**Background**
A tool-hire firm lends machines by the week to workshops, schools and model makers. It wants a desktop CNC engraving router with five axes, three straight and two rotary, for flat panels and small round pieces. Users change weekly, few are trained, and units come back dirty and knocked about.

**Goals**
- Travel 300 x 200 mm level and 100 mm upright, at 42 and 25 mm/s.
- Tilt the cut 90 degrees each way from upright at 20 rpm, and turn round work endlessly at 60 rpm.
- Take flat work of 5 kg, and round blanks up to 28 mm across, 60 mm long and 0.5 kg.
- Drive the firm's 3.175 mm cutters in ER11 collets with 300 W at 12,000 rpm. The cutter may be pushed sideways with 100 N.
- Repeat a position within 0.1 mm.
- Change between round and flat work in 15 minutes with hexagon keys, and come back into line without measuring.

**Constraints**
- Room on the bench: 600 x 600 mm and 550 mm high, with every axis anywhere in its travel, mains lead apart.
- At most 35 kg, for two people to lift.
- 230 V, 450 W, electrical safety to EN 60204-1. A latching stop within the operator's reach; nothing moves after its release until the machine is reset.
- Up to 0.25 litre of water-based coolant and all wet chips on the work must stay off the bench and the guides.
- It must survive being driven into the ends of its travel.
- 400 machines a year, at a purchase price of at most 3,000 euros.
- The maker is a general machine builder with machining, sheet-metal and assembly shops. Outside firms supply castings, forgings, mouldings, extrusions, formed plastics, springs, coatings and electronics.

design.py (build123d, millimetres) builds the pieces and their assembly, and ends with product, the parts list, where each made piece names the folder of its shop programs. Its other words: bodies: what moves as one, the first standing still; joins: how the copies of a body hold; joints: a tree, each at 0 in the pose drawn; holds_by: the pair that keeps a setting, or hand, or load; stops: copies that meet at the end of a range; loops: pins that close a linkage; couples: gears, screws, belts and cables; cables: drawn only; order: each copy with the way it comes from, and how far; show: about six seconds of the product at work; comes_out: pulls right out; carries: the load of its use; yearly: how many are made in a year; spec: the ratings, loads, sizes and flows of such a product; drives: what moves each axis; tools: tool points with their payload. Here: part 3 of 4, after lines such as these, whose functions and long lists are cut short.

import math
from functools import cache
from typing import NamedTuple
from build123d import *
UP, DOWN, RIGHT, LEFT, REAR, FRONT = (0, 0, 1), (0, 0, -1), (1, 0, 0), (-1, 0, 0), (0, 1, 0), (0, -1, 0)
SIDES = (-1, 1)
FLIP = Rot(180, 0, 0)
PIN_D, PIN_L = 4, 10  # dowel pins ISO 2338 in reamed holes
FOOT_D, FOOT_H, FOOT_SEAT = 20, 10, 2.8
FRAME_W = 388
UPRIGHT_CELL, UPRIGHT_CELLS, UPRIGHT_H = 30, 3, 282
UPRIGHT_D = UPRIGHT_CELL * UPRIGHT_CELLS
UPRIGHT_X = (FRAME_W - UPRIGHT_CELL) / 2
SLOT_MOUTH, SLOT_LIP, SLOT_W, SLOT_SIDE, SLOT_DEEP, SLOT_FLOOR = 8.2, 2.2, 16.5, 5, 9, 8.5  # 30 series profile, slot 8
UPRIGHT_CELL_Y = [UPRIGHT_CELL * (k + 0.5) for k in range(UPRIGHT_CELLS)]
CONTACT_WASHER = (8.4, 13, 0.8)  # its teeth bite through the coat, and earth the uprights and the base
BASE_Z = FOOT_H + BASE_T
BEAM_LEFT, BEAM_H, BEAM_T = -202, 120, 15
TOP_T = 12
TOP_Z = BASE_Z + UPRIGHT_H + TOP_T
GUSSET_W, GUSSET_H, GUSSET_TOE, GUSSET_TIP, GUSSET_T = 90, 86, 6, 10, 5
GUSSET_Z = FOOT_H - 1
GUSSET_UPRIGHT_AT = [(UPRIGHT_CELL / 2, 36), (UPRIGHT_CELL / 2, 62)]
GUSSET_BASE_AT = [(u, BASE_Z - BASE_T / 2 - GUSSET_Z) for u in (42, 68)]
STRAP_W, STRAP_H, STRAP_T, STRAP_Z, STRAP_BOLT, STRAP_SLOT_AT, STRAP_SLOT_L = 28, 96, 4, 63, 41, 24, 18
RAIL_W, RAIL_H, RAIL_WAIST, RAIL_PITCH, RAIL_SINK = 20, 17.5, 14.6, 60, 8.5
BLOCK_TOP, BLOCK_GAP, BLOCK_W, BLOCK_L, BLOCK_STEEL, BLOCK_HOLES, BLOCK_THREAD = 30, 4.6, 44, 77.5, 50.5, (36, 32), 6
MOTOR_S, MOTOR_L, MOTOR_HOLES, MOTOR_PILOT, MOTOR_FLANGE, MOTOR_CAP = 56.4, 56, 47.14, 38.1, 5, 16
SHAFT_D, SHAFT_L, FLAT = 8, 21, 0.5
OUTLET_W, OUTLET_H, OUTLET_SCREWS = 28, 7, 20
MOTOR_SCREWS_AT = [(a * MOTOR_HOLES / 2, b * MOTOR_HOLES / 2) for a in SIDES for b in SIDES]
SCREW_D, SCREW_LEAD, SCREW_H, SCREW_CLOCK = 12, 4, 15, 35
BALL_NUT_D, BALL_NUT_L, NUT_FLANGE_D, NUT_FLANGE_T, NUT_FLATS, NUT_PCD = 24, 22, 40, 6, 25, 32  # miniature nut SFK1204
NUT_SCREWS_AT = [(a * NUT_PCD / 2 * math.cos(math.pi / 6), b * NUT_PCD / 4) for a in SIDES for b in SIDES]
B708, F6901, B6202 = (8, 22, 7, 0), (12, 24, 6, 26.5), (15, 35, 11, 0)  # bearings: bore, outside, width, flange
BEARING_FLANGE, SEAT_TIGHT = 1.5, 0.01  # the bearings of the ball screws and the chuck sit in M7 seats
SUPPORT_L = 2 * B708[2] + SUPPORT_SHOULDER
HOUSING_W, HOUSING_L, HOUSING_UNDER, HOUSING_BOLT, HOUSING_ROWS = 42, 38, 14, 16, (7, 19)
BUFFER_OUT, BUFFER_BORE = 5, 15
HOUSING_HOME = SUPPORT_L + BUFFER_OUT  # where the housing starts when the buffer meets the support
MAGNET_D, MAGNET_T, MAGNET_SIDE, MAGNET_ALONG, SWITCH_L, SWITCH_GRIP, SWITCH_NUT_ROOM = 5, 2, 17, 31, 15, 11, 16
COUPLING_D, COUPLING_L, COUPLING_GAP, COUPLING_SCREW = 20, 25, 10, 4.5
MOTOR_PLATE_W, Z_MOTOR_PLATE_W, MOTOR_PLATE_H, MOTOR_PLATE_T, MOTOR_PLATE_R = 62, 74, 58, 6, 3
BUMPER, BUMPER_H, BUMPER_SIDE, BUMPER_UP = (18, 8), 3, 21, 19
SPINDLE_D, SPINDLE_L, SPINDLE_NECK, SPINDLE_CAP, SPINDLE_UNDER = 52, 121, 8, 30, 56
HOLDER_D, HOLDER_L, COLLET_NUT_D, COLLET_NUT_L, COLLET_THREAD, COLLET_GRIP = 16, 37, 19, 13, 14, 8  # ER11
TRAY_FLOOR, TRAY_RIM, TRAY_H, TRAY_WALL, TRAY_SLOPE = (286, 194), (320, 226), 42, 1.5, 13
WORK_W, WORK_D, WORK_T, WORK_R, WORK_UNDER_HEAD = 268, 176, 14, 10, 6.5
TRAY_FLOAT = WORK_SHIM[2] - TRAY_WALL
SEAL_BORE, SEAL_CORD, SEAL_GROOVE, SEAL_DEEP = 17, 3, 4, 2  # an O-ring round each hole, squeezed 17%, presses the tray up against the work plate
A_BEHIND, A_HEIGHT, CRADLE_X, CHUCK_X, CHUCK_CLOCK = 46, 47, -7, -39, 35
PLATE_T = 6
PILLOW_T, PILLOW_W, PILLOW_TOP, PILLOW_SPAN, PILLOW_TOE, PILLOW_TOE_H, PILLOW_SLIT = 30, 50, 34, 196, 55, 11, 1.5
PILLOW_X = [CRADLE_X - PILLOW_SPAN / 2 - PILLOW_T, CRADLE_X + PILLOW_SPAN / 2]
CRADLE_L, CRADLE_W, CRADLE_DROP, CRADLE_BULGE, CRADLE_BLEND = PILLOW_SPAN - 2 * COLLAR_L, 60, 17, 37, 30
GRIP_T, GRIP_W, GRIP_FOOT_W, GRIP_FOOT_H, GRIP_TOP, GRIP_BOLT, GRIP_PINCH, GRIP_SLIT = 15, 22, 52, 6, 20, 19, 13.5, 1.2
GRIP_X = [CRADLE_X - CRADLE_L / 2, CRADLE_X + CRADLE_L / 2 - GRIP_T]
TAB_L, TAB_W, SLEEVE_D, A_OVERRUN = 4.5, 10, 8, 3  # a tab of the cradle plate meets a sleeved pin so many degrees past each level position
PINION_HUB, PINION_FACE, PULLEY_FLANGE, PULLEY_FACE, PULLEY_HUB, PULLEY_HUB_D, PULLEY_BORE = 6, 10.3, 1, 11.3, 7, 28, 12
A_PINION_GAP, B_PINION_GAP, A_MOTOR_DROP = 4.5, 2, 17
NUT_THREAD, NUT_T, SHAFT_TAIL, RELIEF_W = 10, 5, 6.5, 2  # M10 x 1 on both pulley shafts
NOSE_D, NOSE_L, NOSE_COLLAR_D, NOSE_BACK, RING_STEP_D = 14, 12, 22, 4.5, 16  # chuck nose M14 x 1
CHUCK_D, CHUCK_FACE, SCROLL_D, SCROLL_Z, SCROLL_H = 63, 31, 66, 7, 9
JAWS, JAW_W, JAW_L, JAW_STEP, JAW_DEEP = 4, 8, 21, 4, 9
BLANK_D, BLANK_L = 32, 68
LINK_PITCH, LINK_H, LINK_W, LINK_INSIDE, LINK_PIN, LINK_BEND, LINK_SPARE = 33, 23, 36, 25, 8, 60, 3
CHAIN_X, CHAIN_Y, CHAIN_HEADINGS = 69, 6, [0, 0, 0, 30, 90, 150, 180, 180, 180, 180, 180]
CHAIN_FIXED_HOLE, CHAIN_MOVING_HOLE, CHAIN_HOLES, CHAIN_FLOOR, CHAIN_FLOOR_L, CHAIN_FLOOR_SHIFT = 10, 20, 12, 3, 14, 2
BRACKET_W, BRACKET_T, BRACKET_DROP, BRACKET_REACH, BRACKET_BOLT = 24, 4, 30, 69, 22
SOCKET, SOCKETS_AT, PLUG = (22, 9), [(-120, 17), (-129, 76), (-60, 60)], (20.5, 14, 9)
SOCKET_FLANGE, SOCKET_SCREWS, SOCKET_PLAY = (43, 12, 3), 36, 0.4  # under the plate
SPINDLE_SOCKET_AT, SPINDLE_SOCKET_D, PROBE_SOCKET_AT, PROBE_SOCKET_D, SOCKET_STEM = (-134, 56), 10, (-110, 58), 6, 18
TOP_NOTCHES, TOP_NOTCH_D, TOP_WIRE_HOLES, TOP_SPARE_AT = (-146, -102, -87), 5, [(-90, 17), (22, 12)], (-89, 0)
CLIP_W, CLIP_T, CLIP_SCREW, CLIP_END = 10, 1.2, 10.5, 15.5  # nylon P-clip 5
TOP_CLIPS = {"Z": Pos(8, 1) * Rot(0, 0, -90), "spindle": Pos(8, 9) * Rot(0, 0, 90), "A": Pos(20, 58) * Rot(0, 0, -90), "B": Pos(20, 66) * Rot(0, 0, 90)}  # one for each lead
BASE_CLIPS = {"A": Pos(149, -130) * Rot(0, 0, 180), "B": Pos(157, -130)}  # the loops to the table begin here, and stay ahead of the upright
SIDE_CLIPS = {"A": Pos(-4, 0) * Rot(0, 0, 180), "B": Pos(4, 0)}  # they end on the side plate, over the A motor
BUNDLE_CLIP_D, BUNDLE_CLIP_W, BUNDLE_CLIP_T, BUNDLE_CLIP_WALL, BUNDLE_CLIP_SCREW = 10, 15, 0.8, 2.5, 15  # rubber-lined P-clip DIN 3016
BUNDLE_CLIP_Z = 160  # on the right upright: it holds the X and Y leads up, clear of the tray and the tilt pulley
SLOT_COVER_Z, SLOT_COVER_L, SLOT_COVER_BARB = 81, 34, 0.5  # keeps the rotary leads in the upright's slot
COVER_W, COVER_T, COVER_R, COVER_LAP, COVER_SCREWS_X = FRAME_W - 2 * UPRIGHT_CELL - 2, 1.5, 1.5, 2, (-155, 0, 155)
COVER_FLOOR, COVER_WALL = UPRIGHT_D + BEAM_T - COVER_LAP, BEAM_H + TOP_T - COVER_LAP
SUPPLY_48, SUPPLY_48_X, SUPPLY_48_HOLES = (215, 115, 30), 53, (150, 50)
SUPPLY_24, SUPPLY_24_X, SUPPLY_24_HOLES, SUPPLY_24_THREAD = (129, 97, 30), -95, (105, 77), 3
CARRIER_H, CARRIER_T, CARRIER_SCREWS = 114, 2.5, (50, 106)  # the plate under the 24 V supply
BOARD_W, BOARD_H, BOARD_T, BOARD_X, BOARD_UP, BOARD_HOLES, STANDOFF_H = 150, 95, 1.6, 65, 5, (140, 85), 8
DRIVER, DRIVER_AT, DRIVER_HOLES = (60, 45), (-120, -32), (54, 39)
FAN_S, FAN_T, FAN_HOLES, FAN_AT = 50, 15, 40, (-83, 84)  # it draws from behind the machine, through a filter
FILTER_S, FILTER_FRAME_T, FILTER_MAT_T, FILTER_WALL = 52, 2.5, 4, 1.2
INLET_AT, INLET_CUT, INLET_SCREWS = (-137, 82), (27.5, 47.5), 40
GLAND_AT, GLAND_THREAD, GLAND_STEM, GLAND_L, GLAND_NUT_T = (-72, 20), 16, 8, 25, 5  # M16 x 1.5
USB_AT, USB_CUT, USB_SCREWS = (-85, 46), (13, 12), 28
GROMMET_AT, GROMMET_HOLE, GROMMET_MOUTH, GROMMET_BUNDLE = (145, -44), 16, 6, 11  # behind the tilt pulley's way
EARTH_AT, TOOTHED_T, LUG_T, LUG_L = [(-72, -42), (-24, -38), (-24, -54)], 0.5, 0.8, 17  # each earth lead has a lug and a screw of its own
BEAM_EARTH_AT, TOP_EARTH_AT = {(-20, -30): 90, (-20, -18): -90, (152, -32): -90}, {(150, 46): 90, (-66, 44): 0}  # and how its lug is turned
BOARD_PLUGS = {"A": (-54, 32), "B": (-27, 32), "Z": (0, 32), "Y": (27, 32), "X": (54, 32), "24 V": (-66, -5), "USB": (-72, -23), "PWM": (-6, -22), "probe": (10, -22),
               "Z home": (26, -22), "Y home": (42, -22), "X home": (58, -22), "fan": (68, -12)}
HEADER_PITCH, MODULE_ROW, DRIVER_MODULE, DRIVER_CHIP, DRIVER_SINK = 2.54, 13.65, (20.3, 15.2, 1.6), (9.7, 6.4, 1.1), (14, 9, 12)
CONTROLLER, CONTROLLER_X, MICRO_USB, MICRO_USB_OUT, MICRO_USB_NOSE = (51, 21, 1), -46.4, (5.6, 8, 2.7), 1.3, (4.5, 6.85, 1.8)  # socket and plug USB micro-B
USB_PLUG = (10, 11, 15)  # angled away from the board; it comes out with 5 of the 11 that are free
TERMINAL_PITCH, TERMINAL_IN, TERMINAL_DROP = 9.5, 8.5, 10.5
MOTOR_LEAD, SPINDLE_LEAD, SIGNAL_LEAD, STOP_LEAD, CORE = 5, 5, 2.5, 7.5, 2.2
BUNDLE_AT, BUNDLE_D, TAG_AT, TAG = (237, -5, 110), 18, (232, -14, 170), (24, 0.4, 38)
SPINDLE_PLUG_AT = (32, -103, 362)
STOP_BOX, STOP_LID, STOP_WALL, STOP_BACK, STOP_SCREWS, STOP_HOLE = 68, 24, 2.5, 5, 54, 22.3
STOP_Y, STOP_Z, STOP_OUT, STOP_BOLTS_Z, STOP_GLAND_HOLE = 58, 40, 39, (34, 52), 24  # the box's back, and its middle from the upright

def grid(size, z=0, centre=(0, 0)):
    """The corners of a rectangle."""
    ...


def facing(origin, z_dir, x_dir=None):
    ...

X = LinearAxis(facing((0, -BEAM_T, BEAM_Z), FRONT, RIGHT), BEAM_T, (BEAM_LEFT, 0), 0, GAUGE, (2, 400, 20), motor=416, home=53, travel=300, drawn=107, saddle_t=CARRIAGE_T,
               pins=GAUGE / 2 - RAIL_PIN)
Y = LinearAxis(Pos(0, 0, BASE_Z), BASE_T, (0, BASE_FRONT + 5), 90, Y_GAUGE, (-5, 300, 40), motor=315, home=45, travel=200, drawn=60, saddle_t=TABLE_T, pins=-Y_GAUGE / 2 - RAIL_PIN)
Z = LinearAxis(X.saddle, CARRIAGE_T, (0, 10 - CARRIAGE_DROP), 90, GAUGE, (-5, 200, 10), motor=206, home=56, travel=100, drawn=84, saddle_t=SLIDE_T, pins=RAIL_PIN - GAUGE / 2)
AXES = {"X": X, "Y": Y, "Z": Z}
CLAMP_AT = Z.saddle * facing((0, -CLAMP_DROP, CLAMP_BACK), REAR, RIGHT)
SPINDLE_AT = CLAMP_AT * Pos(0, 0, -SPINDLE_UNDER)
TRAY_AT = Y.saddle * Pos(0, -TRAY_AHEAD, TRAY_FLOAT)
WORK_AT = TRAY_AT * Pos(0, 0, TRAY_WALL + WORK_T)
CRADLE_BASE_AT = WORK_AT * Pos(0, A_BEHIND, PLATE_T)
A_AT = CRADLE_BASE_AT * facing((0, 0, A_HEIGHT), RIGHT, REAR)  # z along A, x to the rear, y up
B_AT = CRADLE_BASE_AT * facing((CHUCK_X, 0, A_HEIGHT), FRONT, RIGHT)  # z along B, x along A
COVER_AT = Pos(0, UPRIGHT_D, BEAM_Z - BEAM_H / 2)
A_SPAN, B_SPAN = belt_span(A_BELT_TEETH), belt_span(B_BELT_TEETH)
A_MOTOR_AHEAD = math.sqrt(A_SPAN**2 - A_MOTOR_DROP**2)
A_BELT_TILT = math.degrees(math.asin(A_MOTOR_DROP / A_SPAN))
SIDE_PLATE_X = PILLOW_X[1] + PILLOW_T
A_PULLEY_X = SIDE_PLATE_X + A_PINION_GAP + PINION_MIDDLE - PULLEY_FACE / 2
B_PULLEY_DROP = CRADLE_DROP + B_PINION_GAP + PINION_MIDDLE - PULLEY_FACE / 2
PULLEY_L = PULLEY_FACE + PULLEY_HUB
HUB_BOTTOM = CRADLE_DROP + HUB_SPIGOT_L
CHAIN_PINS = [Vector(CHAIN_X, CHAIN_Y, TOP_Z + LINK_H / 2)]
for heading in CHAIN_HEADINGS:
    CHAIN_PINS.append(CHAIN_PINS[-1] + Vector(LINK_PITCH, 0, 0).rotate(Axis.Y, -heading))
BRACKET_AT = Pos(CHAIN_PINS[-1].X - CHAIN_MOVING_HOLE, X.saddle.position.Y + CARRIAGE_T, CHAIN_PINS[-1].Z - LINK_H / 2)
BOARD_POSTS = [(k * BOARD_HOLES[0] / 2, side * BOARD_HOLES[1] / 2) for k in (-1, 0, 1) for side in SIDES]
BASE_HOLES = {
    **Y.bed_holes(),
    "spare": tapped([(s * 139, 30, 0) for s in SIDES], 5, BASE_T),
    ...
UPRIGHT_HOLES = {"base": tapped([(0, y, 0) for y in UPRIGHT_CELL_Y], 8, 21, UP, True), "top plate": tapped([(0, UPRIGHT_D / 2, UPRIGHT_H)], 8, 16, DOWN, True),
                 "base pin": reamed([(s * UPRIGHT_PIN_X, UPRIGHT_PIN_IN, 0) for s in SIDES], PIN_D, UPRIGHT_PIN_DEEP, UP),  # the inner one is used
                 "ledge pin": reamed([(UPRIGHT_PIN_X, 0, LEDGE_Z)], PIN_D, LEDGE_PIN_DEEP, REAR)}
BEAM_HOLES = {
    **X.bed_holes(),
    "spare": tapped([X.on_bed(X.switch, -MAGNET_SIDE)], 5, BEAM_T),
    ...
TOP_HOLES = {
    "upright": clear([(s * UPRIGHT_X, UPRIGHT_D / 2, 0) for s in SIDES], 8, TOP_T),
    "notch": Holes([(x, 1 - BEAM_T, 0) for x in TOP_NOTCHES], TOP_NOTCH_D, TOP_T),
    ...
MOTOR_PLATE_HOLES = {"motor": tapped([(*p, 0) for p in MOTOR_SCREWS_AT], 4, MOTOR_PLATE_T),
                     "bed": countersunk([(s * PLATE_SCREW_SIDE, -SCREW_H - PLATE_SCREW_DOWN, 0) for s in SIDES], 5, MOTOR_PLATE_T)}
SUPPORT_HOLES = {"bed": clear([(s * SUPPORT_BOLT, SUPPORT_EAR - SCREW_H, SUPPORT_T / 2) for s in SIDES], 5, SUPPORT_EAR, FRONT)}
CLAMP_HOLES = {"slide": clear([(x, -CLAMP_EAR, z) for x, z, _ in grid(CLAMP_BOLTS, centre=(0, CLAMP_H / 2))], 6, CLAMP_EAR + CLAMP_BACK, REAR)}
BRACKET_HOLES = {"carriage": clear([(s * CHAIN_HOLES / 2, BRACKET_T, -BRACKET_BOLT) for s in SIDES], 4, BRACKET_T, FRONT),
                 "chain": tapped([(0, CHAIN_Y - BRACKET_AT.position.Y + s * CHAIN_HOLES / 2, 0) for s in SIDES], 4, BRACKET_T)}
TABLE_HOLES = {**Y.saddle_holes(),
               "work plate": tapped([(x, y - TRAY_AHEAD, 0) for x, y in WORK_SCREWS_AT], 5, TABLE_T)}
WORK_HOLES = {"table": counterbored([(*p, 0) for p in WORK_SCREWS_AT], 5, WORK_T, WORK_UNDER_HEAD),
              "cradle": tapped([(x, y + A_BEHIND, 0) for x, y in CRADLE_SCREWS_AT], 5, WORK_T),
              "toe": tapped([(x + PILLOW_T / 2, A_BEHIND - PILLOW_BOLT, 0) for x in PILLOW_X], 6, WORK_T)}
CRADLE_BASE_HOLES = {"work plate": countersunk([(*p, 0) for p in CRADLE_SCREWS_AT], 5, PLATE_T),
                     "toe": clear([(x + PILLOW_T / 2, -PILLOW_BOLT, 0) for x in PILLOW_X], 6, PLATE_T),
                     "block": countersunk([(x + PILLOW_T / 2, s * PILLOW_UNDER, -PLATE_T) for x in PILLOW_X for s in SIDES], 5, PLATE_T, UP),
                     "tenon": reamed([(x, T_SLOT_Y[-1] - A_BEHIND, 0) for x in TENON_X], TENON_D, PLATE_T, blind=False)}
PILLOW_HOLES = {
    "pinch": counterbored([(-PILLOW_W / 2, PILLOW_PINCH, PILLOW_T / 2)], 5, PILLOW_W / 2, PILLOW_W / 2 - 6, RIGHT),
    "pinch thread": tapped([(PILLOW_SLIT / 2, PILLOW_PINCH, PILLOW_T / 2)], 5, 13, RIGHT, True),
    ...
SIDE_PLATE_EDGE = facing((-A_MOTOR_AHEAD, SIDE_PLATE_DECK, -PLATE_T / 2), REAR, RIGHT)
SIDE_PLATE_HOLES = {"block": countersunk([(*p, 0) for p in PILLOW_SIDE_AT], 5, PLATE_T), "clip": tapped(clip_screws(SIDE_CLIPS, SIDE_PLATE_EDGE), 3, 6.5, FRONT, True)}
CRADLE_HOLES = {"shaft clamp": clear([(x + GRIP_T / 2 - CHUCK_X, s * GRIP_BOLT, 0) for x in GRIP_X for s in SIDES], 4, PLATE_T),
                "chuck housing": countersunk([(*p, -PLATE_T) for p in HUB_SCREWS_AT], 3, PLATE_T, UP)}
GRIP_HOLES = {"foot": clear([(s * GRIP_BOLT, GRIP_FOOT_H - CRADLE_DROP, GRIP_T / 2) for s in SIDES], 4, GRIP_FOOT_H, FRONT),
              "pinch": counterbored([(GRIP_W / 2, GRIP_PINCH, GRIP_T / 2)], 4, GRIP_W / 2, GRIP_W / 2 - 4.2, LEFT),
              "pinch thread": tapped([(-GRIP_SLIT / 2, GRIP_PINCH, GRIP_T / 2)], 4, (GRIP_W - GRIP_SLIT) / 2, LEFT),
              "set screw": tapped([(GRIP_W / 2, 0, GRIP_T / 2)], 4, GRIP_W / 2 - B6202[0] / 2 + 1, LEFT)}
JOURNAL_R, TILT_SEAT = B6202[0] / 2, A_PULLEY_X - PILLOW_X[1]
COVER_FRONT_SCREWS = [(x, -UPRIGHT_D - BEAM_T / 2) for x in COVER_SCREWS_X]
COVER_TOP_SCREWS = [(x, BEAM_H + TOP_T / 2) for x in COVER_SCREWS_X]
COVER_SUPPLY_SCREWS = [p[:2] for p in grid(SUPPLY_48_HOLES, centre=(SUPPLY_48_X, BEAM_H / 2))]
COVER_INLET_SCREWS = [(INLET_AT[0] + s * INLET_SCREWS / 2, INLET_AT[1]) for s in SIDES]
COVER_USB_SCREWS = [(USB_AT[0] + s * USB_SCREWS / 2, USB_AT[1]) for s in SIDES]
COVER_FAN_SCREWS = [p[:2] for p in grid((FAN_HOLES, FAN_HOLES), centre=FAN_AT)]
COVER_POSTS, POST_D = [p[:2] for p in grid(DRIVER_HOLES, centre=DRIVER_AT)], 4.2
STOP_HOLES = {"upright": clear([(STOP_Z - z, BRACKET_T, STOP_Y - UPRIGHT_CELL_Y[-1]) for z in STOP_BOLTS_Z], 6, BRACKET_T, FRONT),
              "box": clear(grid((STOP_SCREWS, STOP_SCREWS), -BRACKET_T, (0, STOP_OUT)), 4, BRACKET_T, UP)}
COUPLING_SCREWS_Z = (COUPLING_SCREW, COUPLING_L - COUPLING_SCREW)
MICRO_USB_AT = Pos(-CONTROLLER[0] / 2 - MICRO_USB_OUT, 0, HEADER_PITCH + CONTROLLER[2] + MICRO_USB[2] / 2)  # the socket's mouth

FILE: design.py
def make_tag():
    with BuildPart() as tag:
        Cylinder(MOTOR_LEAD / 2 + TAG[1], 5)
        with Locations((MOTOR_LEAD / 2, 0, 2.5)):
            Box(*TAG, align=(Align.MIN, Align.CENTER, Align.MAX))
        Hole(MOTOR_LEAD / 2)
    return tag.part


# ---------------------------------------------------------------- where each copy stands, in the order of assembly

AT, BODIES, JOINS = {}, {"frame": []}, []


def stand(name, body, *places):
    """Stands copies of a piece on a body, and gives their names."""
    first = len(AT.setdefault(name, [])) + 1
    AT[name] += places
    copies = [f"{name}-{k}" for k in range(first, first + len(places))]
    BODIES.setdefault(body, []).extend(copies)
    return copies


def xyz(vector):
    return [round(v, 4) + 0 for v in Vector(vector)]


def way(place, local=UP):
    return xyz((place * Pos(local)).position - place.position)


def put(copies, direction, travel):
    return [{"put": copies, "from": list(direction), "travel": travel}]


def fit(name, body, places, local=UP, travel=40):
    """Stands copies, and brings each in from its own direction "local"."""
    ways = {}
    for copy, place in zip(stand(name, body, *places), places):
        ways.setdefault(tuple(way(place, local)), []).append(copy)
    return [step for direction, copies in ways.items() for step in put(copies, direction, travel)]


def screws(kind, m, length, body, seats, lock=None):
    """lock: with thread lock. Short screws have it unless told otherwise: they stretch too little to stay tight."""
    lock = length <= 2 * m if lock is None else lock
    return fit(f"{kind} screw M{m}x{length}" + ", thread lock" * lock, body, seats, travel=length + 2)


def group(name, steps, direction, travel):
    return [{"group": name, "steps": steps}] + put(["@" + name], direction, travel)


def last(name):
    return f"{name}-{len(AT[name])}"


def join(a, b, how):
    JOINS.append([last(a), last(b), how])
    return []


def rings(name, place, fixed, turning):
    return stand(f"{name} outer ring", fixed, place) + stand(f"{name} inner ring", turning, place)


def bearing(name, place, fixed, turning, seat):
    """Both rings of a ball bearing are pressed into its seat."""
    return put(rings(name, place, fixed, turning), way(place, DOWN), 20) + join(f"{name} outer ring", seat, "press")


def pins(holes, place, body, piece):
    """Dowel pins, pressed to the bottom of their holes in a piece."""
    return [step for seat in holes.seats(place) for step in fit("Dowel pin", body, [seat * Pos(0, 0, -holes.depth)], travel=PIN_L) + join("Dowel pin", piece, "press")]


def set_screw(length, body, place, flat_r, z):
    """A set screw that bears on a flat at +x."""
    return fit(f"Set screw M4x{length}, thread lock", body, [place * facing((flat_r - FLAT + length, 0, z), RIGHT)], travel=14)


def clips(body, face, places):
    """P-clips for leads."""
    seats = [face * place for place in places.values()]
    return fit("Cable clip", body, seats, travel=10) + screws("Button", 3, 8, body, [seat * Pos(CLIP_SCREW, 0, 2 * CLIP_T) for seat in seats])


def stepper(fixed, turning, place, rotor):
    return stand("Stepper motor", fixed, place) + stand("Stepper shaft", turning, rotor)


def motor_seats(motor):
    return [motor * Pos(*p, -MOTOR_FLANGE) * FLIP for p in MOTOR_SCREWS_AT]


def linear_axis(name, bed, bed_plate, saddle, plate):
    """Rails, ball screw and motor of one axis, and the plate that they move."""
    axis, turning = AXES[name], f"{name} screw"
    along, normal = way(axis.frame, RIGHT), way(axis.frame)
    back, middle = way(axis.frame, LEFT), axis.home + axis.drawn
    rails = [axis.frame * Pos(axis.rail[0], side * axis.gauge / 2) for side in SIDES]
    housing, screw = axis.on_screw(HOUSING_HOME + axis.drawn), axis.on_screw(0) * Rot(0, 0, SCREW_CLOCK)
    nut, coupling = housing * Pos(0, 0, HOUSING_L), screw * Pos(0, 0, axis.motor - COUPLING_GAP - COUPLING_L)
    face = axis.on_screw(axis.motor)
    motor = face * facing((0, 0, 0), DOWN, REAR)
    motor_plate = "Z motor plate" if name == "Z" else "Motor plate"
    steps = fit("Home switch", bed, [axis.frame * Pos(axis.switch, MAGNET_SIDE)], DOWN, SWITCH_L + 2)
    steps += fit("Thin nut M6", bed, axis.bed_holes()["switch nut"].seats(axis.bed), travel=8)
    steps += pins(axis.bed_holes()["rail pin"], axis.bed, bed, bed_plate) + fit(f"{name} rail", bed, rails)
    steps += screws("Cap", 5, 20, bed, [rail * Pos(s, 0, RAIL_H - RAIL_SINK) for rail in rails for s in axis.rail_holes])
    for side in SIDES:
        block = axis.frame * Pos(middle, side * axis.gauge / 2)
        steps += put(stand("Rail block", saddle, block) + stand("Block seals", saddle, block), along, axis.motor - middle + BLOCK_L / 2)

    drive = put(stand(f"{name} ball screw", turning, screw) + stand("Ball nut", saddle, nut), along, 10)
    drive += fit("Nut housing", saddle, [housing], DOWN, axis.drawn + 2 * HOUSING_L)
    drive += screws("Cap", 3, 12, saddle, [nut * Pos(*p, NUT_FLANGE_T) for p in NUT_SCREWS_AT], lock=True)
    drive += fit("Buffer", saddle, [housing * Pos(0, 0, -BUFFER_OUT)], DOWN, axis.drawn + HOUSING_L) + join("Buffer", "Nut housing", "press")
    drive += fit("Magnet", saddle, [housing * facing((MAGNET_SIDE, -HOUSING_UNDER, MAGNET_ALONG), REAR)], DOWN, 5) + join("Magnet", "Nut housing", "glue")
    support = fit("Screw support", bed, [axis.on_screw(0)]) + bearing("Bearing 708A", axis.on_screw(SUPPORT_L) * FLIP, bed, turning, "Screw support")
    drive += group(f"{name} support", support, back, 25)
    drive += fit("Preload shim", turning, [screw * Pos(0, 0, B708[2])], DOWN, 20) + bearing("Bearing 708A", axis.on_screw(0), bed, turning, "Screw support")
    drive += fit("Lock nut, thread lock", turning, [screw], DOWN, 10)
    drive += fit("Coupling", turning, [coupling], UP, 15) + set_screw(6, turning, coupling, SHAFT_D / 2, COUPLING_SCREWS_Z[0])
    steps += group(f"{name} drive", drive, normal, 40)
    steps += screws("Cap", 5, 16, bed, SUPPORT_HOLES["bed"].seats(axis.on_screw(0)))

    mount = fit(motor_plate, bed, [face])
    for side in SIDES:
        mount += fit("Bumper", bed, [face * Pos(side * BUMPER_SIDE, BUMPER_UP, -MOTOR_PLATE_T)], DOWN, 5) + join("Bumper", motor_plate, "glue")
    steps += group(f"{name} motor mount", mount, along, 20)
    steps += screws("Countersunk", 5, 20, bed, MOTOR_PLATE_HOLES["bed"].seats(face), lock=True)
    steps += put(stepper(bed, turning, motor, screw * Pos(0, 0, axis.motor) * FLIP), along, SHAFT_L + 5)
    steps += screws("Stainless", 4, 10, bed, motor_seats(motor), lock=True)
    steps += set_screw(6, turning, coupling, SHAFT_D / 2, COUPLING_SCREWS_Z[1])

    steps += fit(plate, saddle, [axis.saddle])
    length = 8 if name == "Y" else 10
    steps += screws("Cap", 5, length, saddle, axis.saddle_holes()["block"].seats(axis.saddle))
    return steps + screws("Cap", 5, length + 2, saddle, axis.saddle_holes()["housing"].seats(axis.saddle), lock=True)


def belt_drive(name, fixed, motor, belt):
    """A stepper with its pinion, bolted through the slots of a plate, and its belt."""
    turning, pinion = f"{name} rotor", motor * Pos(0, 0, A_PINION_GAP if name == "A" else B_PINION_GAP)
    unit = put(stepper(fixed, turning, motor, motor), way(motor), 10)
    unit += fit("Motor pulley", turning, [pinion], UP, SHAFT_L) + set_screw(4, turning, pinion, SHAFT_D / 2, PINION_HUB / 2)
    steps = group(f"{name} motor", unit, way(motor, DOWN), 30)
    steps += screws("Stainless", 4, 16, fixed, motor_seats(motor), lock=True)
    steps += fit("Nut M4", fixed, [motor * Pos(*p, PLATE_T) for p in MOTOR_SCREWS_AT], travel=8)
    return steps + [{"put": stand(f"{name} belt", fixed, belt), "in_place": "wound"}]  # the belt is laid round both pulleys before the motor is drawn back and tightened


def pulley(name, body, place):
    steps = fit(name, body, [place], UP, PULLEY_L + SHAFT_TAIL + 2) + fit("Pulley nut, thread lock", body, [place * Pos(0, 0, PULLEY_L)], travel=10)
    return steps + set_screw(6, body, place, PULLEY_BORE / 2, PULLEY_L - PULLEY_HUB / 2)


CRADLE_PLATE_AT, TILT_AT, CHUCK_AT = B_AT * Pos(0, 0, -CRADLE_DROP), A_AT * Rot(0, 0, 90), B_AT * Rot(0, 0, CHUCK_CLOCK)
A_MOTOR_AT = A_AT * Pos(-A_MOTOR_AHEAD, -A_MOTOR_DROP, SIDE_PLATE_X) * Rot(0, 0, 180)
B_MOTOR_AT = CRADLE_PLATE_AT * Pos(B_SPAN, 0) * Rot(0, 180, 0)
PILLOWS_AT, SIDE_PLATE_AT = [A_AT * Pos(0, 0, x) for x in PILLOW_X], A_AT * Pos(0, 0, SIDE_PLATE_X + PLATE_T)
WASHER_M6, NUT_M4_T = (6.4, 12, 1.6), 3.2


def cradle():
    """The two rotary axes, built on the bench."""
    tail = CHUCK_AT * FLIP
    steps = fit("Cradle plate", "cradle", [CRADLE_PLATE_AT])
    hub = fit("Chuck housing", "cradle", [B_AT]) + bearing("Bearing F6901", B_AT * Pos(0, 0, BEARING_FLANGE) * FLIP, "cradle", "chuck", "Chuck housing")
    steps += group("chuck hub", hub, FRONT, 15)
    steps += screws("Countersunk", 3, 12, "cradle", CRADLE_HOLES["chuck housing"].seats(CRADLE_PLATE_AT), lock=True)
    steps += fit("Chuck shaft", "chuck", [tail], DOWN, 60) + fit("Hub spacer", "chuck", [tail * Pos(0, 0, F6901[2] - BEARING_FLANGE)], travel=50)
    steps += put(rings("Bearing F6901", B_AT * Pos(0, 0, -HUB_BOTTOM - BEARING_FLANGE), "cradle", "chuck"), REAR, 35) + join("Bearing F6901 outer ring", "Chuck housing", "press")
    steps += fit("Chuck spacer", "chuck", [tail * Pos(0, 0, HUB_BOTTOM + BEARING_FLANGE)])
    steps += pulley("Chuck pulley", "chuck", tail * Pos(0, 0, B_PULLEY_DROP))
    for x in GRIP_X:
        grip = TILT_AT * Pos(0, 0, x)
        feet = GRIP_HOLES["foot"].seats(grip)
        steps += fit("Shaft clamp", "cradle", [grip], REAR) + screws("Stainless", 4, 16, "cradle", feet, lock=True)
        steps += fit("Nut M4", "cradle", [seat * Pos(0, 0, -GRIP_FOOT_H - PLATE_T) * FLIP for seat in feet], travel=8)
        name, seat = ("Idle shaft", TILT_AT * Pos(0, 0, PILLOW_X[0] + PILLOW_T) * FLIP) if x < 0 else ("Tilt shaft", TILT_AT * Pos(0, 0, PILLOW_X[1]))
        steps += fit(name, "cradle", [seat], UP, GRIP_T + 2) + join(name, "Shaft clamp", "clamp")
        steps += set_screw(4, "cradle", grip, JOURNAL_R, GRIP_T / 2) + screws("Stainless", 4, 16, "cradle", GRIP_HOLES["pinch"].seats(grip), lock=True)
    steps += belt_drive("B", "cradle", B_MOTOR_AT, B_AT * Pos(0, 0, -B_PULLEY_DROP - PULLEY_FACE / 2))
    jaws = [CHUCK_AT * Rot(0, 0, 360 / JAWS * k) * Pos(BLANK_D / 2, 0, CHUCK_FACE) for k in range(JAWS)]
    steps += put(stand("Chuck body", "chuck", CHUCK_AT) + stand("Chuck scroll", "chuck", CHUCK_AT) + stand("Chuck jaw", "chuck", *jaws), FRONT, NOSE_L + 2)

    for block, side, name in zip(PILLOWS_AT, (LEFT, RIGHT), ("Idle shaft", "Tilt shaft")):
        near, far = [block * Pos(0, 0, z) for z in (0, PILLOW_T - B6202[2])][::side[0]]
        steps += put(rings("Bearing 6202", near, "table", "cradle"), side, 70) + join("Bearing 6202 inner ring", name, "press")
        outer_rings = [last("Bearing 6202 outer ring")]
        steps += put(stand("Bearing spacer", "cradle", block * Pos(0, 0, B6202[2])), side, 60)
        steps += put(rings("Bearing 6202", far, "table", "cradle"), side, 50) + join("Bearing 6202 inner ring", name, "press")
        outer_rings.append(last("Bearing 6202 outer ring"))
        unit = put(stand("Bearing block", "table", block), side, 70)  # slit and still slack, it slides over both bearings
        JOINS.extend([ring, last("Bearing block"), "clamp"] for ring in outer_rings)
        if side == LEFT:
            for seat in PILLOW_HOLES["stop"].seats(block):
                unit += fit("Dowel pin", "table", [seat * Pos(0, 0, TAB_L - PIN_L)], travel=PIN_L) + join("Dowel pin", "Bearing block", "press")
                unit += fit("Stop sleeve", "table", [seat], travel=PIN_L) + join("Stop sleeve", "Dowel pin", "press")
            unit = group("block with the stops", unit, side, 40)
        steps += unit
    base = fit("Cradle base", "table", [CRADLE_BASE_AT])
    for seat in CRADLE_BASE_HOLES["tenon"].seats(CRADLE_BASE_AT):
        base += fit("Tenon pin", "table", [seat * Pos(0, 0, -PIN_L)], DOWN, PIN_L) + join("Tenon pin", "Cradle base", "press")
    steps += group("cradle base", base, DOWN, 15) + screws("Countersunk", 5, 16, "table", CRADLE_BASE_HOLES["block"].seats(CRADLE_BASE_AT))
    steps += screws("Cap", 5, 30, "table", [PILLOW_HOLES["pinch"].seats(block)[0] for block in PILLOWS_AT], lock=True)
    steps += fit("Side plate", "table", [SIDE_PLATE_AT]) + screws("Countersunk", 5, 16, "table", SIDE_PLATE_HOLES["block"].seats(SIDE_PLATE_AT))
    steps += fit("Pulley spacer", "cradle", [TILT_AT * Pos(0, 0, SIDE_PLATE_X)])
    steps += pulley("Tilt pulley", "cradle", TILT_AT * Pos(0, 0, A_PULLEY_X))
    return steps + belt_drive("A", "table", A_MOTOR_AT, A_AT * Pos(0, 0, A_PULLEY_X + PULLEY_FACE / 2) * Rot(0, 0, 180 + A_BELT_TILT))


def earthing_screws(seats):
    return fit("Serrated contact washer", "frame", seats, travel=12) + screws("Cap", 8, 25, "frame", [seat * Pos(0, 0, CONTACT_WASHER[2]) for seat in seats])


def base_and_table():
    """All that is screwed from below goes on first, while the bare base stands on its edge."""
    steps = fit("Base plate", "frame", [Y.bed]) + pins(BASE_HOLES["upright pin"], Y.bed, "frame", "Base plate")
    for place in (Pos(s * UPRIGHT_X, 0, BASE_Z) for s in SIDES):
        steps += fit("Upright", "frame", [place]) + pins(UPRIGHT_HOLES["ledge pin"], place, "frame", "Upright")
    steps += earthing_screws(BASE_HOLES["upright"].seats(Y.bed))
    feet = [Y.bed * Pos(p) for p in BASE_HOLES["foot"].at]
    steps += fit("Foot", "frame", feet, DOWN) + screws("Stainless", 4, 10, "frame", [foot * Pos(0, 0, -FOOT_SEAT) * FLIP for foot in feet])
    steps += clips("frame", Y.bed, BASE_CLIPS) + linear_axis("Y", "frame", "Base plate", "table", "Table")
    seats = TABLE_HOLES["work plate"].seats(Y.saddle)
    steps += fit("O-ring", "table", [seat * Pos(0, 0, (TRAY_FLOAT - SEAL_DEEP) / 2) for seat in seats], travel=5)
    steps += fit("Tray", "table", [TRAY_AT]) + fit("Work plate shim", "table", seats, travel=5) + fit("Work plate", "table", [WORK_AT], travel=TRAY_H + WORK_T)
    # An all-round nylon patch locks and seals these threads; a liquid lock would crack the ABS tray that they pass through.
    steps += fit("Cap screw M5x16, nylon patch", "table", WORK_HOLES["table"].seats(WORK_AT), travel=18)
    steps += group("cradle", cradle(), UP, TRAY_H)
    toes = [PILLOW_HOLES["toe"].seats(block)[0] for block in PILLOWS_AT]
    steps += fit("Washer M6", "table", toes, travel=10) + screws("Stainless", 6, 30, "table", [toe * Pos(0, 0, WASHER_M6[2]) for toe in toes])
    return steps + screws("Countersunk", 5, 16, "table", CRADLE_BASE_HOLES["work plate"].seats(CRADLE_BASE_AT))


SUPPLY_24_AT = X.bed * Pos(SUPPLY_24_X, 0, -BEAM_T - CARRIER_T) * FLIP

BOARD_AT = X.bed * Pos(BOARD_X, BOARD_UP, -BEAM_T - STANDOFF_H) * FLIP
TOP_AT = Pos(0, 0, TOP_Z)
BEAM_LUGS_AT = [X.bed * Pos(*p, -BEAM_T - TOOTHED_T) * FLIP * Rot(0, 0, turn) for p, turn in BEAM_EARTH_AT.items()]
TOP_LUGS_AT = [TOP_AT * Pos(*p, -TOP_T - TOOTHED_T) * FLIP * Rot(0, 0, turn) for p, turn in TOP_EARTH_AT.items()]
CONTROLLER_AT = BOARD_AT * Pos(CONTROLLER_X, BOARD_PLUGS["USB"][1], BOARD_T)
STOP_BRACKET_AT = facing((FRAME_W / 2, STOP_Y, STOP_Z), FRONT, DOWN)
STOP_BOX_AT = facing((FRAME_W / 2 + STOP_OUT, STOP_Y, STOP_Z), FRONT, RIGHT)
STOP_AT = STOP_BOX_AT * Pos(0, 0, STOP_BOX)
BUNDLE_CLIP_AT = facing((FRAME_W / 2 - UPRIGHT_CELL, UPRIGHT_CELL_Y[-1], BUNDLE_CLIP_Z), LEFT, UP)
BUNDLE_CLIP_SEAT = BUNDLE_CLIP_AT * Pos(BUNDLE_CLIP_SCREW, 0, 2 * BUNDLE_CLIP_T) * Rot(0, 0, 90)


def earth_lugs(places):
    """Their washers bite through the coat."""
    return fit("Toothed lock washer", "frame", [place * Pos(0, 0, -TOOTHED_T) for place in places], travel=14) + fit("Earth lug", "frame", places, travel=14)


def earth_points(places):
    return earth_lugs(places) + screws("Button", 4, 8, "frame", [place * Pos(0, 0, LUG_T) for place in places], lock=False)


def motion_board():
    steps = fit("Motion board", "frame", [BOARD_AT]) + fit("Controller module", "frame", [CONTROLLER_AT], travel=10) + join("Controller module", "Motion board", "solder")
    for axis in "ABZYX":
        place = BOARD_AT * Pos(BOARD_PLUGS[axis][0], MODULE_ROW, BOARD_T)
        steps += fit("Stepper driver", "frame", [place], travel=10) + join("Stepper driver", "Motion board", "solder")
        steps += fit("Driver heat sink", "frame", [place * Pos(0, 0, HEADER_PITCH + DRIVER_MODULE[2] + DRIVER_CHIP[2])], travel=10) + join("Driver heat sink", "Stepper driver", "glue")
    return steps


def gantry():
    gussets = [facing((-FRAME_W / 2, UPRIGHT_D, GUSSET_Z), FRONT, RIGHT), facing((FRAME_W / 2, UPRIGHT_D + GUSSET_T, GUSSET_Z), REAR, LEFT)]

    def on_gussets(points):
        return [facing((s * (FRAME_W / 2 - u), UPRIGHT_D + GUSSET_T, GUSSET_Z + v), REAR, RIGHT) for u, v in points for s in SIDES]

    strap = facing((-FRAME_W / 2 - STRAP_T, UPRIGHT_CELL_Y[-1], STRAP_Z), LEFT, FRONT)
    strap_seat, beam_seats = strap * Pos(0, STRAP_BOLT), [X.bed * Pos(p) for p in BEAM_HOLES["upright"].at]
    stop_seats = [facing((FRAME_W / 2 + BRACKET_T, UPRIGHT_CELL_Y[-1], z), RIGHT, REAR) for z in STOP_BOLTS_Z]
    clamped = (on_gussets(GUSSET_UPRIGHT_AT), GUSSET_T), ([strap_seat], STRAP_T), (beam_seats, BEAM_T), (stop_seats, BRACKET_T), ([BUNDLE_CLIP_SEAT], 2 * BUNDLE_CLIP_T)
    slot_nuts = sorted((seat * Pos(0, 0, -t - SLOT_LIP) for seats, t in clamped for seat in seats), key=lambda place: place.position.Z)
    steps = [step for nut in slot_nuts for step in put(stand("Slot nut", "frame", nut), UP, round(TOP_Z - nut.position.Z))]
    steps += put(stand("Gusset", "frame", *gussets), REAR, 20)
    steps += screws("Cap", 6, 12, "frame", on_gussets(GUSSET_UPRIGHT_AT)) + screws("Cap", 6, 16, "frame", on_gussets(GUSSET_BASE_AT))
    steps += fit("Side strap", "frame", [strap]) + screws("Cap", 6, 12, "frame", [strap_seat])
    steps += put(stand("Stop bracket", "frame", STOP_BRACKET_AT), RIGHT, 20) + screws("Cap", 6, 12, "frame", stop_seats)

    supply = fit("Supply plate", "frame", [SUPPLY_24_AT]) + fit("Supply 24 V", "frame", [SUPPLY_24_AT])
    supply += screws("Button", 3, 5, "frame", [SUPPLY_24_AT * Pos(p) * FLIP for p in grid(SUPPLY_24_HOLES, -CARRIER_T)])
    beam = fit("Beam", "frame", [X.bed]) + earth_points(BEAM_LUGS_AT) + group("24 V supply", supply, REAR, 10)
    beam += screws("Cap", 3, 8, "frame", [SUPPLY_24_AT * Pos(p) for p in grid(CARRIER_SCREWS)])
    beam += fit("Board standoff", "frame", BEAM_HOLES["standoff"].seats(X.bed), travel=10) + group("motion board", motion_board(), REAR, 20)
    beam += screws("Cap", 3, 6, "frame", [BOARD_AT * Pos(*p, BOARD_T) for p in BOARD_POSTS])
    beam += fit("USB plug", "frame", [CONTROLLER_AT * MICRO_USB_AT], LEFT, 5) + join("USB plug", "Controller module", "press")  # its latch springs hold it
    steps += group("beam", beam, UP, BEAM_H + 10) + screws("Cap", 6, 16, "frame", BEAM_HOLES["upright"].seats(X.bed))

    top = fit("Top plate", "frame", [TOP_AT]) + earth_points(TOP_LUGS_AT)
    for p in SOCKETS_AT:
        top += fit("Motor socket", "frame", [TOP_AT * Pos(p)], DOWN, 15)
        top += fit("Motor plug", "frame", [TOP_AT * Pos(*p, 1)], travel=10) + join("Motor plug", "Motor socket", "press")  # its contacts and a latch nose hold it
    top += screws("Cap", 3, 8, "frame", [seat * Pos(0, 0, -TOP_T - SOCKET_FLANGE[2]) * FLIP for seat in TOP_HOLES["motor socket"].seats(TOP_AT)])
    for p in TOP_WIRE_HOLES:
        top += fit("Cable bush", "frame", [TOP_AT * Pos(p)], travel=15) + join("Cable bush", "Top plate", "press")
    for name, nut, p in (("Spindle socket", "Thin nut M10x1", SPINDLE_SOCKET_AT), ("Probe socket", "Thin nut M6", PROBE_SOCKET_AT)):
        top += fit(name, "frame", [TOP_AT * Pos(p)], travel=20) + fit(nut, "frame", [TOP_AT * Pos(*p, -TOP_T) * FLIP], travel=8)
    return steps + group("top plate", top, UP, 20) + earthing_screws(TOP_HOLES["upright"].seats(TOP_AT))


def spindle():
    steps = fit("Spindle clamp", "slide", [CLAMP_AT], FRONT)
    steps += put(stand("Spindle motor", "spindle case", SPINDLE_AT) + stand("Spindle shaft", "spindle", SPINDLE_AT), UP, SPINDLE_L + HOLDER_L)
    steps += screws("Cap", 6, 65, "slide", CLAMP_HOLES["slide"].seats(CLAMP_AT), lock=True)
    steps += fit("Collet", "spindle", [SPINDLE_AT * Pos(0, 0, -HOLDER_L - COLLET_GRIP)], DOWN, 14)
    return steps + fit("Collet nut", "spindle", [SPINDLE_AT * Pos(0, 0, -HOLDER_L)], DOWN, COLLET_NUT_L + 1)


LINKS_AT = [Pos(pin) * Rot(0, -heading, 0) for pin, heading in zip(CHAIN_PINS, CHAIN_HEADINGS)]
LINK_BODIES = [f"chain link {k + 1}" for k in range(len(LINKS_AT))]
CHAIN_FIXED_AT, CHAIN_MOVING_AT = LINKS_AT[0] * Pos(-LINK_PITCH, 0), LINKS_AT[-1] * Pos(LINK_PITCH, 0)


def drag_chain():
    floor = LINK_H / 2 - CHAIN_FLOOR
    steps = fit("Chain bracket", "carriage", [BRACKET_AT], REAR) + screws("Cap", 4, 10, "carriage", BRACKET_HOLES["carriage"].seats(BRACKET_AT), lock=True)
    steps += fit("Chain fixed end", "frame", [CHAIN_FIXED_AT])
    steps += screws("Cap", 4, 8, "frame", [CHAIN_FIXED_AT * Pos(CHAIN_FIXED_HOLE, s * CHAIN_HOLES / 2, -floor) for s in SIDES])
    steps += fit("Chain moving end", "carriage", [CHAIN_MOVING_AT], DOWN)
    steps += screws("Cap", 4, 8, "carriage", [CHAIN_MOVING_AT * Pos(CHAIN_MOVING_HOLE, s * CHAIN_HOLES / 2, floor) * FLIP for s in SIDES])
    return steps + [{"put": stand("Chain link", body, place), "in_place": "opened"} for body, place in zip(LINK_BODIES, LINKS_AT)]  # each link springs over the pins of the last


def on_wall(p, out=COVER_T):
    """On the cover's wall, facing the rear."""
    return COVER_AT * facing((p[0], out, p[1]), REAR, LEFT)


def under_floor(p):
    return COVER_AT * Pos(*p, -COVER_T) * FLIP


SUPPLY_48_AT = COVER_AT * facing((SUPPLY_48_X, 0, BEAM_H / 2), FRONT, LEFT)
COVER_LUGS_AT = [COVER_AT * Pos(*p, TOOTHED_T) for p in EARTH_AT]
FAN_ON = on_wall(FAN_AT, -FAN_T)
DRIVER_ON = COVER_AT * Pos(*DRIVER_AT, STANDOFF_H - COVER_T)


def electrics():
    steps = fit("Electrics cover", "frame", [COVER_AT])
    for p in COVER_POSTS:
        steps += fit("Clinch standoff", "frame", [COVER_AT * Pos(*p, -COVER_T)], DOWN, 10) + join("Clinch standoff", "Electrics cover", "press")
    steps += fit("Spindle driver", "frame", [DRIVER_ON]) + screws("Cap", 3, 6, "frame", [DRIVER_ON * Pos(p) for p in grid(DRIVER_HOLES, BOARD_T)])
    steps += fit("Fan", "frame", [FAN_ON], DOWN, 10) + fit("Filter frame", "frame", [on_wall(FAN_AT)], travel=10)
    steps += screws("Countersunk", 3, 25, "frame", [on_wall(p, COVER_T + FILTER_FRAME_T) for p in COVER_FAN_SCREWS])
    steps += fit("Nut M3", "frame", [on_wall(p, -FAN_T) * FLIP for p in COVER_FAN_SCREWS], travel=8)
    steps += fit("Filter mat", "frame", [on_wall(FAN_AT, COVER_T + FILTER_FRAME_T)], travel=10) + fit("Filter cap", "frame", [on_wall(FAN_AT)], travel=10)
    steps += fit("Grommet", "frame", [COVER_AT * Pos(GROMMET_AT)], travel=8) + join("Grommet", "Electrics cover", "snap")  # slit, and laid round the leads first
    steps += [{"put": stand("Relief tie", "frame", COVER_AT * Pos(*GROMMET_AT, 5.2) * Rot(0, 0, 90)), "in_place": "tied"}]  # it stops a pull on the leads at the grommet
    steps += screws("Button", 4, 10, "frame", [under_floor(p) for p in EARTH_AT])
    steps += earth_lugs(COVER_LUGS_AT) + fit("Nut M4", "frame", [lug * Pos(0, 0, LUG_T) for lug in COVER_LUGS_AT], travel=12)
    steps += fit("Mains inlet", "frame", [on_wall(INLET_AT)]) + screws("Countersunk", 3, 8, "frame", [on_wall(p, COVER_T + 3) for p in COVER_INLET_SCREWS])
    steps += fit("Nut M3", "frame", [on_wall(p, 0) * FLIP for p in COVER_INLET_SCREWS], travel=8)
    steps += fit("Cable gland", "frame", [on_wall(GLAND_AT)], travel=10) + fit("Gland nut", "frame", [on_wall(GLAND_AT, 0) * FLIP], travel=10)
    steps += fit("USB socket", "frame", [on_wall(USB_AT, 0)], DOWN, 10) + screws("Cap", 3, 6, "frame", [on_wall(p) for p in COVER_USB_SCREWS])
    steps += fit("Supply 48 V", "frame", [SUPPLY_48_AT], FRONT, BEAM_H + 20) + screws("Button", 4, 5, "frame", [on_wall(p) for p in COVER_SUPPLY_SCREWS])
    steps = group("electrics", steps, REAR, COVER_FLOOR + 5)
    return steps + screws("Button", 4, 8, "frame", [on_wall(p) for p in COVER_TOP_SCREWS] + [under_floor(p) for p in COVER_FRONT_SCREWS])


def stop_station():
    lid = fit("Stop box lid", "frame", [STOP_AT * FLIP]) + fit("Stop button", "frame", [STOP_AT])
    lid += fit("Stop button nut", "frame", [STOP_AT * Pos(0, 0, -STOP_WALL) * FLIP]) + fit("Stop contacts", "frame", [STOP_AT], DOWN)
    steps = fit("Stop box", "frame", [STOP_BOX_AT], travel=20) + screws("Button", 4, 10, "frame", STOP_HOLES["box"].seats(STOP_BRACKET_AT))
    return steps + fit("Cable gland", "frame", [STOP_BOX_AT * FLIP], travel=20) + group("stop button", lid, FRONT, 30)


SIDE_CLIPS_ON = SIDE_PLATE_AT * SIDE_PLATE_EDGE


def lead_holders():
    cover = facing((FRAME_W / 2 - UPRIGHT_CELL, UPRIGHT_D / 2, SLOT_COVER_Z), LEFT, FRONT)
    steps = fit("Slot cover", "frame", [cover], travel=5) + join("Slot cover", "Upright", "snap")
    steps += fit("Bundle clip", "frame", [BUNDLE_CLIP_AT], travel=10) + screws("Button", 6, 8, "frame", [BUNDLE_CLIP_SEAT])
    return steps + clips("frame", TOP_AT, TOP_CLIPS) + clips("table", SIDE_CLIPS_ON, SIDE_CLIPS)


def finishing():
    steps = [{"put": stand("Cable tie", "frame", Pos(BUNDLE_AT)), "in_place": "tied"}]
    steps += [{"put": stand("Cable tag", "frame", Pos(TAG_AT) * Rot(0, 0, -15)), "in_place": "tied"}] + fit("Spindle plug", "spindle case", [Pos(SPINDLE_PLUG_AT)], travel=20)
    return steps + fit("Blank", "chuck", [CHUCK_AT * Pos(0, 0, CHUCK_FACE)], travel=15)


ORDER = (base_and_table() + gantry() + linear_axis("X", "frame", "Beam", "carriage", "Carriage plate") + linear_axis("Z", "carriage", "Carriage plate", "slide", "Slide plate")
         + spindle() + lead_holders() + drag_chain() + electrics() + stop_station() + finishing())

# ---------------------------------------------------------------- cables

def cable(d, finish, *run):
    """run: points in turn; a body's name among them holds for the points after it."""
    points, body = [], "frame"
    for item in run:
        if isinstance(item, str):
            body = item
        else:
            points.append((body, Vector(item)))
    before, after = points[:1] + points[:-1], points[1:] + points[-1:]
    headings = [((p - a).normalized() if a != p else Vector()) + ((b - p).normalized() if b != p else Vector()) for (_, a), (_, p), (_, b) in zip(before, points, after)]
    return {"d": d, "finish": finish, "through": [[body, xyz(p), xyz(heading.normalized())] for (body, p), heading in zip(points, headings)]}


def lead(place, x, y, z, out):
    """A terminal, and a point straight out from it."""
    return [(place * Pos(x, y, z + k * out)).position for k in (0, 1)]


def on_supply(place, size, terminals, k):
    return lead(place, size[0] / 2 - TERMINAL_IN, (k - (terminals - 1) / 2) * TERMINAL_PITCH, size[2] - TERMINAL_DROP, 6)


def on_24(k):  # L, N, earth, minus, minus, plus, plus
    return on_supply(SUPPLY_24_AT, SUPPLY_24, 7, k)


def on_48(k):  # L, N, earth, three minus, three plus
    return on_supply(SUPPLY_48_AT, SUPPLY_48, 9, k)


def on_board(name, aside=0):
    return lead(BOARD_AT, BOARD_PLUGS[name][0] + aside, BOARD_PLUGS[name][1], BOARD_T, 12)


def on_inlet(x, y):
    return lead(on_wall(INLET_AT), x, y, -32, -6)


def on_stop(x, y):
    return lead(STOP_AT, x, y, -44, -4)


def in_gland(place, x=0, y=0):
    """The end of the sheath, just inside a gland."""
    return (place * Pos(x, y, -GLAND_STEM - 1)).position


def on_driver(x):
    return lead(DRIVER_ON, x, -16, BOARD_T + 12, 8)


def under_top(p, down=TOP_T):
    return lead(TOP_AT, *p, -down, -4)


def on_switch(axis, out=3):
    return lead(axis.frame, axis.switch, MAGNET_SIDE, -SWITCH_L, -out)


def outlet_ahead(motor):
    """A lead that leaves the outlet toward the motor's flange."""
    return lead(motor, 4, -MOTOR_S / 2 - OUTLET_H / 2, MOTOR_CAP - MOTOR_L, 6)


def outlet(motor, side=0):
    """A stepper's lead leaves the face of its outlet, or one of its ends."""
    return [(motor * Pos(side * (OUTLET_W / 2 + out), -MOTOR_S / 2 - (OUTLET_H / 2 if side else OUTLET_H + out), MOTOR_CAP / 2 - MOTOR_L)).position for out in (0, 6)]


def in_chain(y):
    run = [(CHAIN_FIXED_AT * Pos(0, y)).position]
    for body, link in zip(LINK_BODIES, LINKS_AT):
        run += [body, (link * Pos(LINK_PITCH / 2, y)).position]
    return run + ["carriage", (CHAIN_MOVING_AT * Pos(LINK_PITCH - 4, y)).position]


def in_grommet(x, y):
    return [(COVER_AT * Pos(GROMMET_AT[0] + x, GROMMET_AT[1] + y, z)).position for z in (6, -4)]


def in_clip(place, heading=RIGHT):
    middle = (place * Pos(0, 0, CLIP_T + MOTOR_LEAD / 2)).position
    return [middle + Vector(heading) * s * CLIP_W for s in SIDES]


def in_bundle_clip(x, z):
    middle = (BUNDLE_CLIP_AT * Pos(0, 0, BUNDLE_CLIP_D / 2 + BUNDLE_CLIP_WALL)).position
    return [middle + Vector(x, s * BUNDLE_CLIP_W / 2, z) for s in SIDES]


def on_lug(place):
    return [(place * Pos(LUG_L + out, 0, 2.2)).position for out in (0, 6)]


def in_slot(side):
    """Down the middle slot of the right upright's inner face, clear of the cradle and the tray."""
    face, y, z = FRAME_W / 2 - UPRIGHT_CELL, UPRIGHT_D / 2, 5 * side
    return [(face - 4, y + 1, 126 + z), (face + 1, y, 119 + z), (face + 5, y, 106 + z), (face + 5.3, y + 2.6 * side, 88), (face + 5.3, y + 2.6 * side, 72),
            (face + 5, y, 55 - z), (face + 1, y, 44 - z), (face - 5, y - 1, 37 - z)]


def in_tie(angle):
    return Vector(BUNDLE_AT) + Vector((BUNDLE_D - MOTOR_LEAD) / 2, 0, 0).rotate(Axis.Z, angle)


def back(points):
    return points[::-1]


def plug_wires(socket, sheath):
    """The four cores from a green plug to the end of their sheath."""
    colours = ("red plastic", "blue plastic", "green plastic", "black plastic")
    return [cable(1.5, colour, *lead(TOP_AT * Pos(socket), (k - 1.5) * 5.08, 0, PLUG[2] - 1, 5), sheath) for k, colour in enumerate(colours)]


Y_MOTOR_AT, X_MOTOR_AT, Z_MOTOR_AT = (axis.on_screw(axis.motor) * facing((0, 0, 0), DOWN, REAR) for axis in (Y, X, Z))
BLACK, BROWN, BLUE, SLATE, EARTH, RED = "black rubber", "brown plastic", "blue plastic", "grey plastic", "green plastic", "red plastic"
COVER_GLAND, BOX_GLAND = on_wall(GLAND_AT), STOP_BOX_AT * FLIP
A_SHEATH, Z_SHEATH, B_SHEATH = (-106, 38, 343), (-124, 73, 353), (-52, 60, 340)
SOCKET_DOWN = TOP_T + SOCKET_FLANGE[2]

CABLES = [  # those from the cover to the frame have slack to draw it back by 150; their ways behind the beam
    cable(CORE, BROWN, *on_inlet(4, 17.5), (-136, 43, 280), (-116, 44, 250), (-90, 52, 219), (-75, 68, 209), in_gland(COVER_GLAND, 1.2, 1.2)),
    cable(CORE, BLUE, *on_inlet(-4, 17.5), (-128, 45, 280), (-111, 47, 252), (-86, 55, 221), (-72, 68, 210), in_gland(COVER_GLAND, -1.2, 1.2)),
    cable(STOP_LEAD, BLACK, in_gland(COVER_GLAND), *lead(COVER_GLAND, 0, 0, GLAND_L - 4, 4), (-62, 138, 207), (-30, 141, 207), (40, 124, 207), (160, 118, 185), (205, 120, 130), (226, 120, 74),
          (233, 107, 46), *back(lead(BOX_GLAND, 0, 0, GLAND_L - 4, 4)), in_gland(BOX_GLAND)),
    *[cable(CORE, colour, in_gland(BOX_GLAND, 1.2 * a, -1.2 * b), (STOP_AT * Pos(3 * a, 7 * b, -53)).position, *back(on_stop(5 * a, 14 * b)))
      for a, b, colour in ((1, 1, BROWN), (-1, 1, BLUE), (1, -1, BLACK), (-1, -1, SLATE))],
    cable(CORE, BLACK, in_gland(COVER_GLAND, 1.2, -1.2), (-72, 68, 205), (-64, 54, 224), (-62, 50, 268), (-54, 52, 284), *back(on_48(0))),
    cable(CORE, SLATE, in_gland(COVER_GLAND, -1.2, -1.2), (-69, 68, 205), (-59, 56, 222), (-57, 53, 258), (-52, 54, 273), *back(on_48(1))),
    cable(CORE, BROWN, *on_48(0), (-52, 50, 288), (-74, 41, 284), (-116, 38, 276), (-127, 38, 264), (-114, 38, 254), (-66, 38, 262), (-46, 38, 274), *back(on_24(0))),
    cable(CORE, BLUE, *on_48(1), (-52, 48, 278), (-74, 42, 277), (-112, 41, 271), (-122, 41, 260), (-110, 41, 249), (-66, 40, 254), (-46, 38, 265), *back(on_24(1))),
    cable(CORE, EARTH, *on_inlet(0, -11.5), (-126, 46, 246), (-62, 44, 228), (-40, 46, 202), *back(on_lug(COVER_LUGS_AT[0]))),
    cable(CORE, EARTH, *on_lug(COVER_LUGS_AT[1]), (8, 52, 202), (-8, 54, 228), (-36, 55, 256), *back(on_48(2))),
    cable(CORE, EARTH, *on_lug(COVER_LUGS_AT[2]), (24, 44, 197), (72, 52, 216), (84, 44, 204), (56, 28, 194), (-8, 12, 191), *back(on_lug(BEAM_LUGS_AT[0]))),  # the last lead to come taut
    cable(CORE, EARTH, *on_lug(BEAM_LUGS_AT[1]), (-20, 12, 260), (-21, 30, 260), (-30, 38, 257), *back(on_24(2))),
    cable(CORE, EARTH, *on_lug(BEAM_LUGS_AT[2]), (158, 6, 252), (158, 8, 285), (153, 13, 300), *back(on_lug(TOP_LUGS_AT[0]))),
    cable(CORE, BLACK, *on_48(5), (-62, 48, 236), (-100, 42, 230), *back(on_driver(5))),
    cable(CORE, RED, *on_48(7), (-60, 50, 222), (-92, 43, 226), *back(on_driver(15))),
    cable(CORE, BLACK, *on_24(4), (-26, 39, 244), (-8, 34, 255), *back(on_board("24 V", 2))),
    cable(CORE, RED, *on_24(6), (-26, 41, 228), (-9, 36, 252), *back(on_board("24 V", -2))),
    cable(4, BLACK, *lead(on_wall(USB_AT, 0), 0, 0, -26, -5), (-66, 48, 242), (-20, 52, 254), (36, 53, 256), (48, 50, 268), (34, 48, 279), (0, 47, 277),
          *back(lead(CONTROLLER_AT * MICRO_USB_AT, -USB_PLUG[0] / 2, 0, USB_PLUG[2] - 3.5, 6))),
    cable(SIGNAL_LEAD, BLACK, *on_board("PWM"), (78, 40, 272), (104, 48, 256), (86, 54, 240), (-20, 56, 215), (-76, 58, 205), (DRIVER_ON * Pos(DRIVER[0] / 2 - 3, 0, BOARD_T)).position),
    *[cable(1.5, colour, *on_board("fan", k), (140 + k, 34 - k, 254), (153, 44, 252 - k), (155, 51 + k, 278), (132, 53 + k, 292), (40, 55 + k, 294), (-40, 55 + k, 294), (-56, 66, 292 + k),
            (FAN_ON * Pos(2 - FAN_S / 2, 12 + k, 0)).position) for k, colour in ((-1.25, BLACK), (1.25, RED))],
    *[cable(1.5, colour, *on_board("probe", k), (50, 41 + 2 * k, 286), (-56, 40 + k, 296), (-98, 42 + k, 298), *back(under_top((PROBE_SOCKET_AT[0], PROBE_SOCKET_AT[1] + k), SOCKET_STEM)))
      for k, colour in ((-1.25, RED), (1.25, BLACK))],
    cable(1.5, "dark red plastic", *on_lug(TOP_LUGS_AT[1]), (-42, 36, 302), (-76, 20, 299), *back(under_top(TOP_WIRE_HOLES[0])), (*TOP_WIRE_HOLES[0], TOP_Z + 4),
          (-92, 28, 332), (SPINDLE_SOCKET_AT[0] + 12, SPINDLE_SOCKET_AT[1] - 4, TOP_Z + 11)),  # the screen of the spindle's cable
    cable(SPINDLE_LEAD, BLACK, *on_driver(-10), (-122, 50, 232), (-108, 66, 238), (-118, 80, 236), (-142, 76, 235), (-154, 58, 238), (-155, 46, 262), (-146, 48, 288), *back(under_top(SPINDLE_SOCKET_AT, SOCKET_STEM))),
    cable(MOTOR_LEAD, BLACK, *on_board("A"), (0, 44, 238), (-40, 42, 288), (-80, 38, 299.5), (-106, 33, 299.5), (-117, 24, 299.5), (*SOCKETS_AT[0], TOP_Z - SOCKET_DOWN)),
    cable(MOTOR_LEAD, BLACK, *on_board("Z"), (50, 50, 240), (-20, 50, 290), (-72, 51, 299.5), (-88, 56, 299.5), (-104, 67, 299.5), (-122, 71, 298.5), (*SOCKETS_AT[1], TOP_Z - SOCKET_DOWN)),
    cable(MOTOR_LEAD, BLACK, *on_board("B"), (24, 47, 238), (-35, 49, 266), (-58, 57, 288), (*SOCKETS_AT[2], TOP_Z - SOCKET_DOWN)),
    cable(SIGNAL_LEAD, BLACK, *on_board("X home"), (136, 31, 275), (148, 20, 265), *back(on_switch(X))),
    cable(SIGNAL_LEAD, BLACK, *on_board("Y home"), (120, 42, 262), (140, 49, 225), *in_grommet(0, 4), (147, 52, 175), (153, 60, 166), *in_bundle_clip(0, 3.6), (156, 98, 161), (158, 110, 146), (156, 113, 118), (130, 110, 70),
          (62, 104, 10), (20, 72, 3), (-11, 30, 2.5), on_switch(Y)[0]),
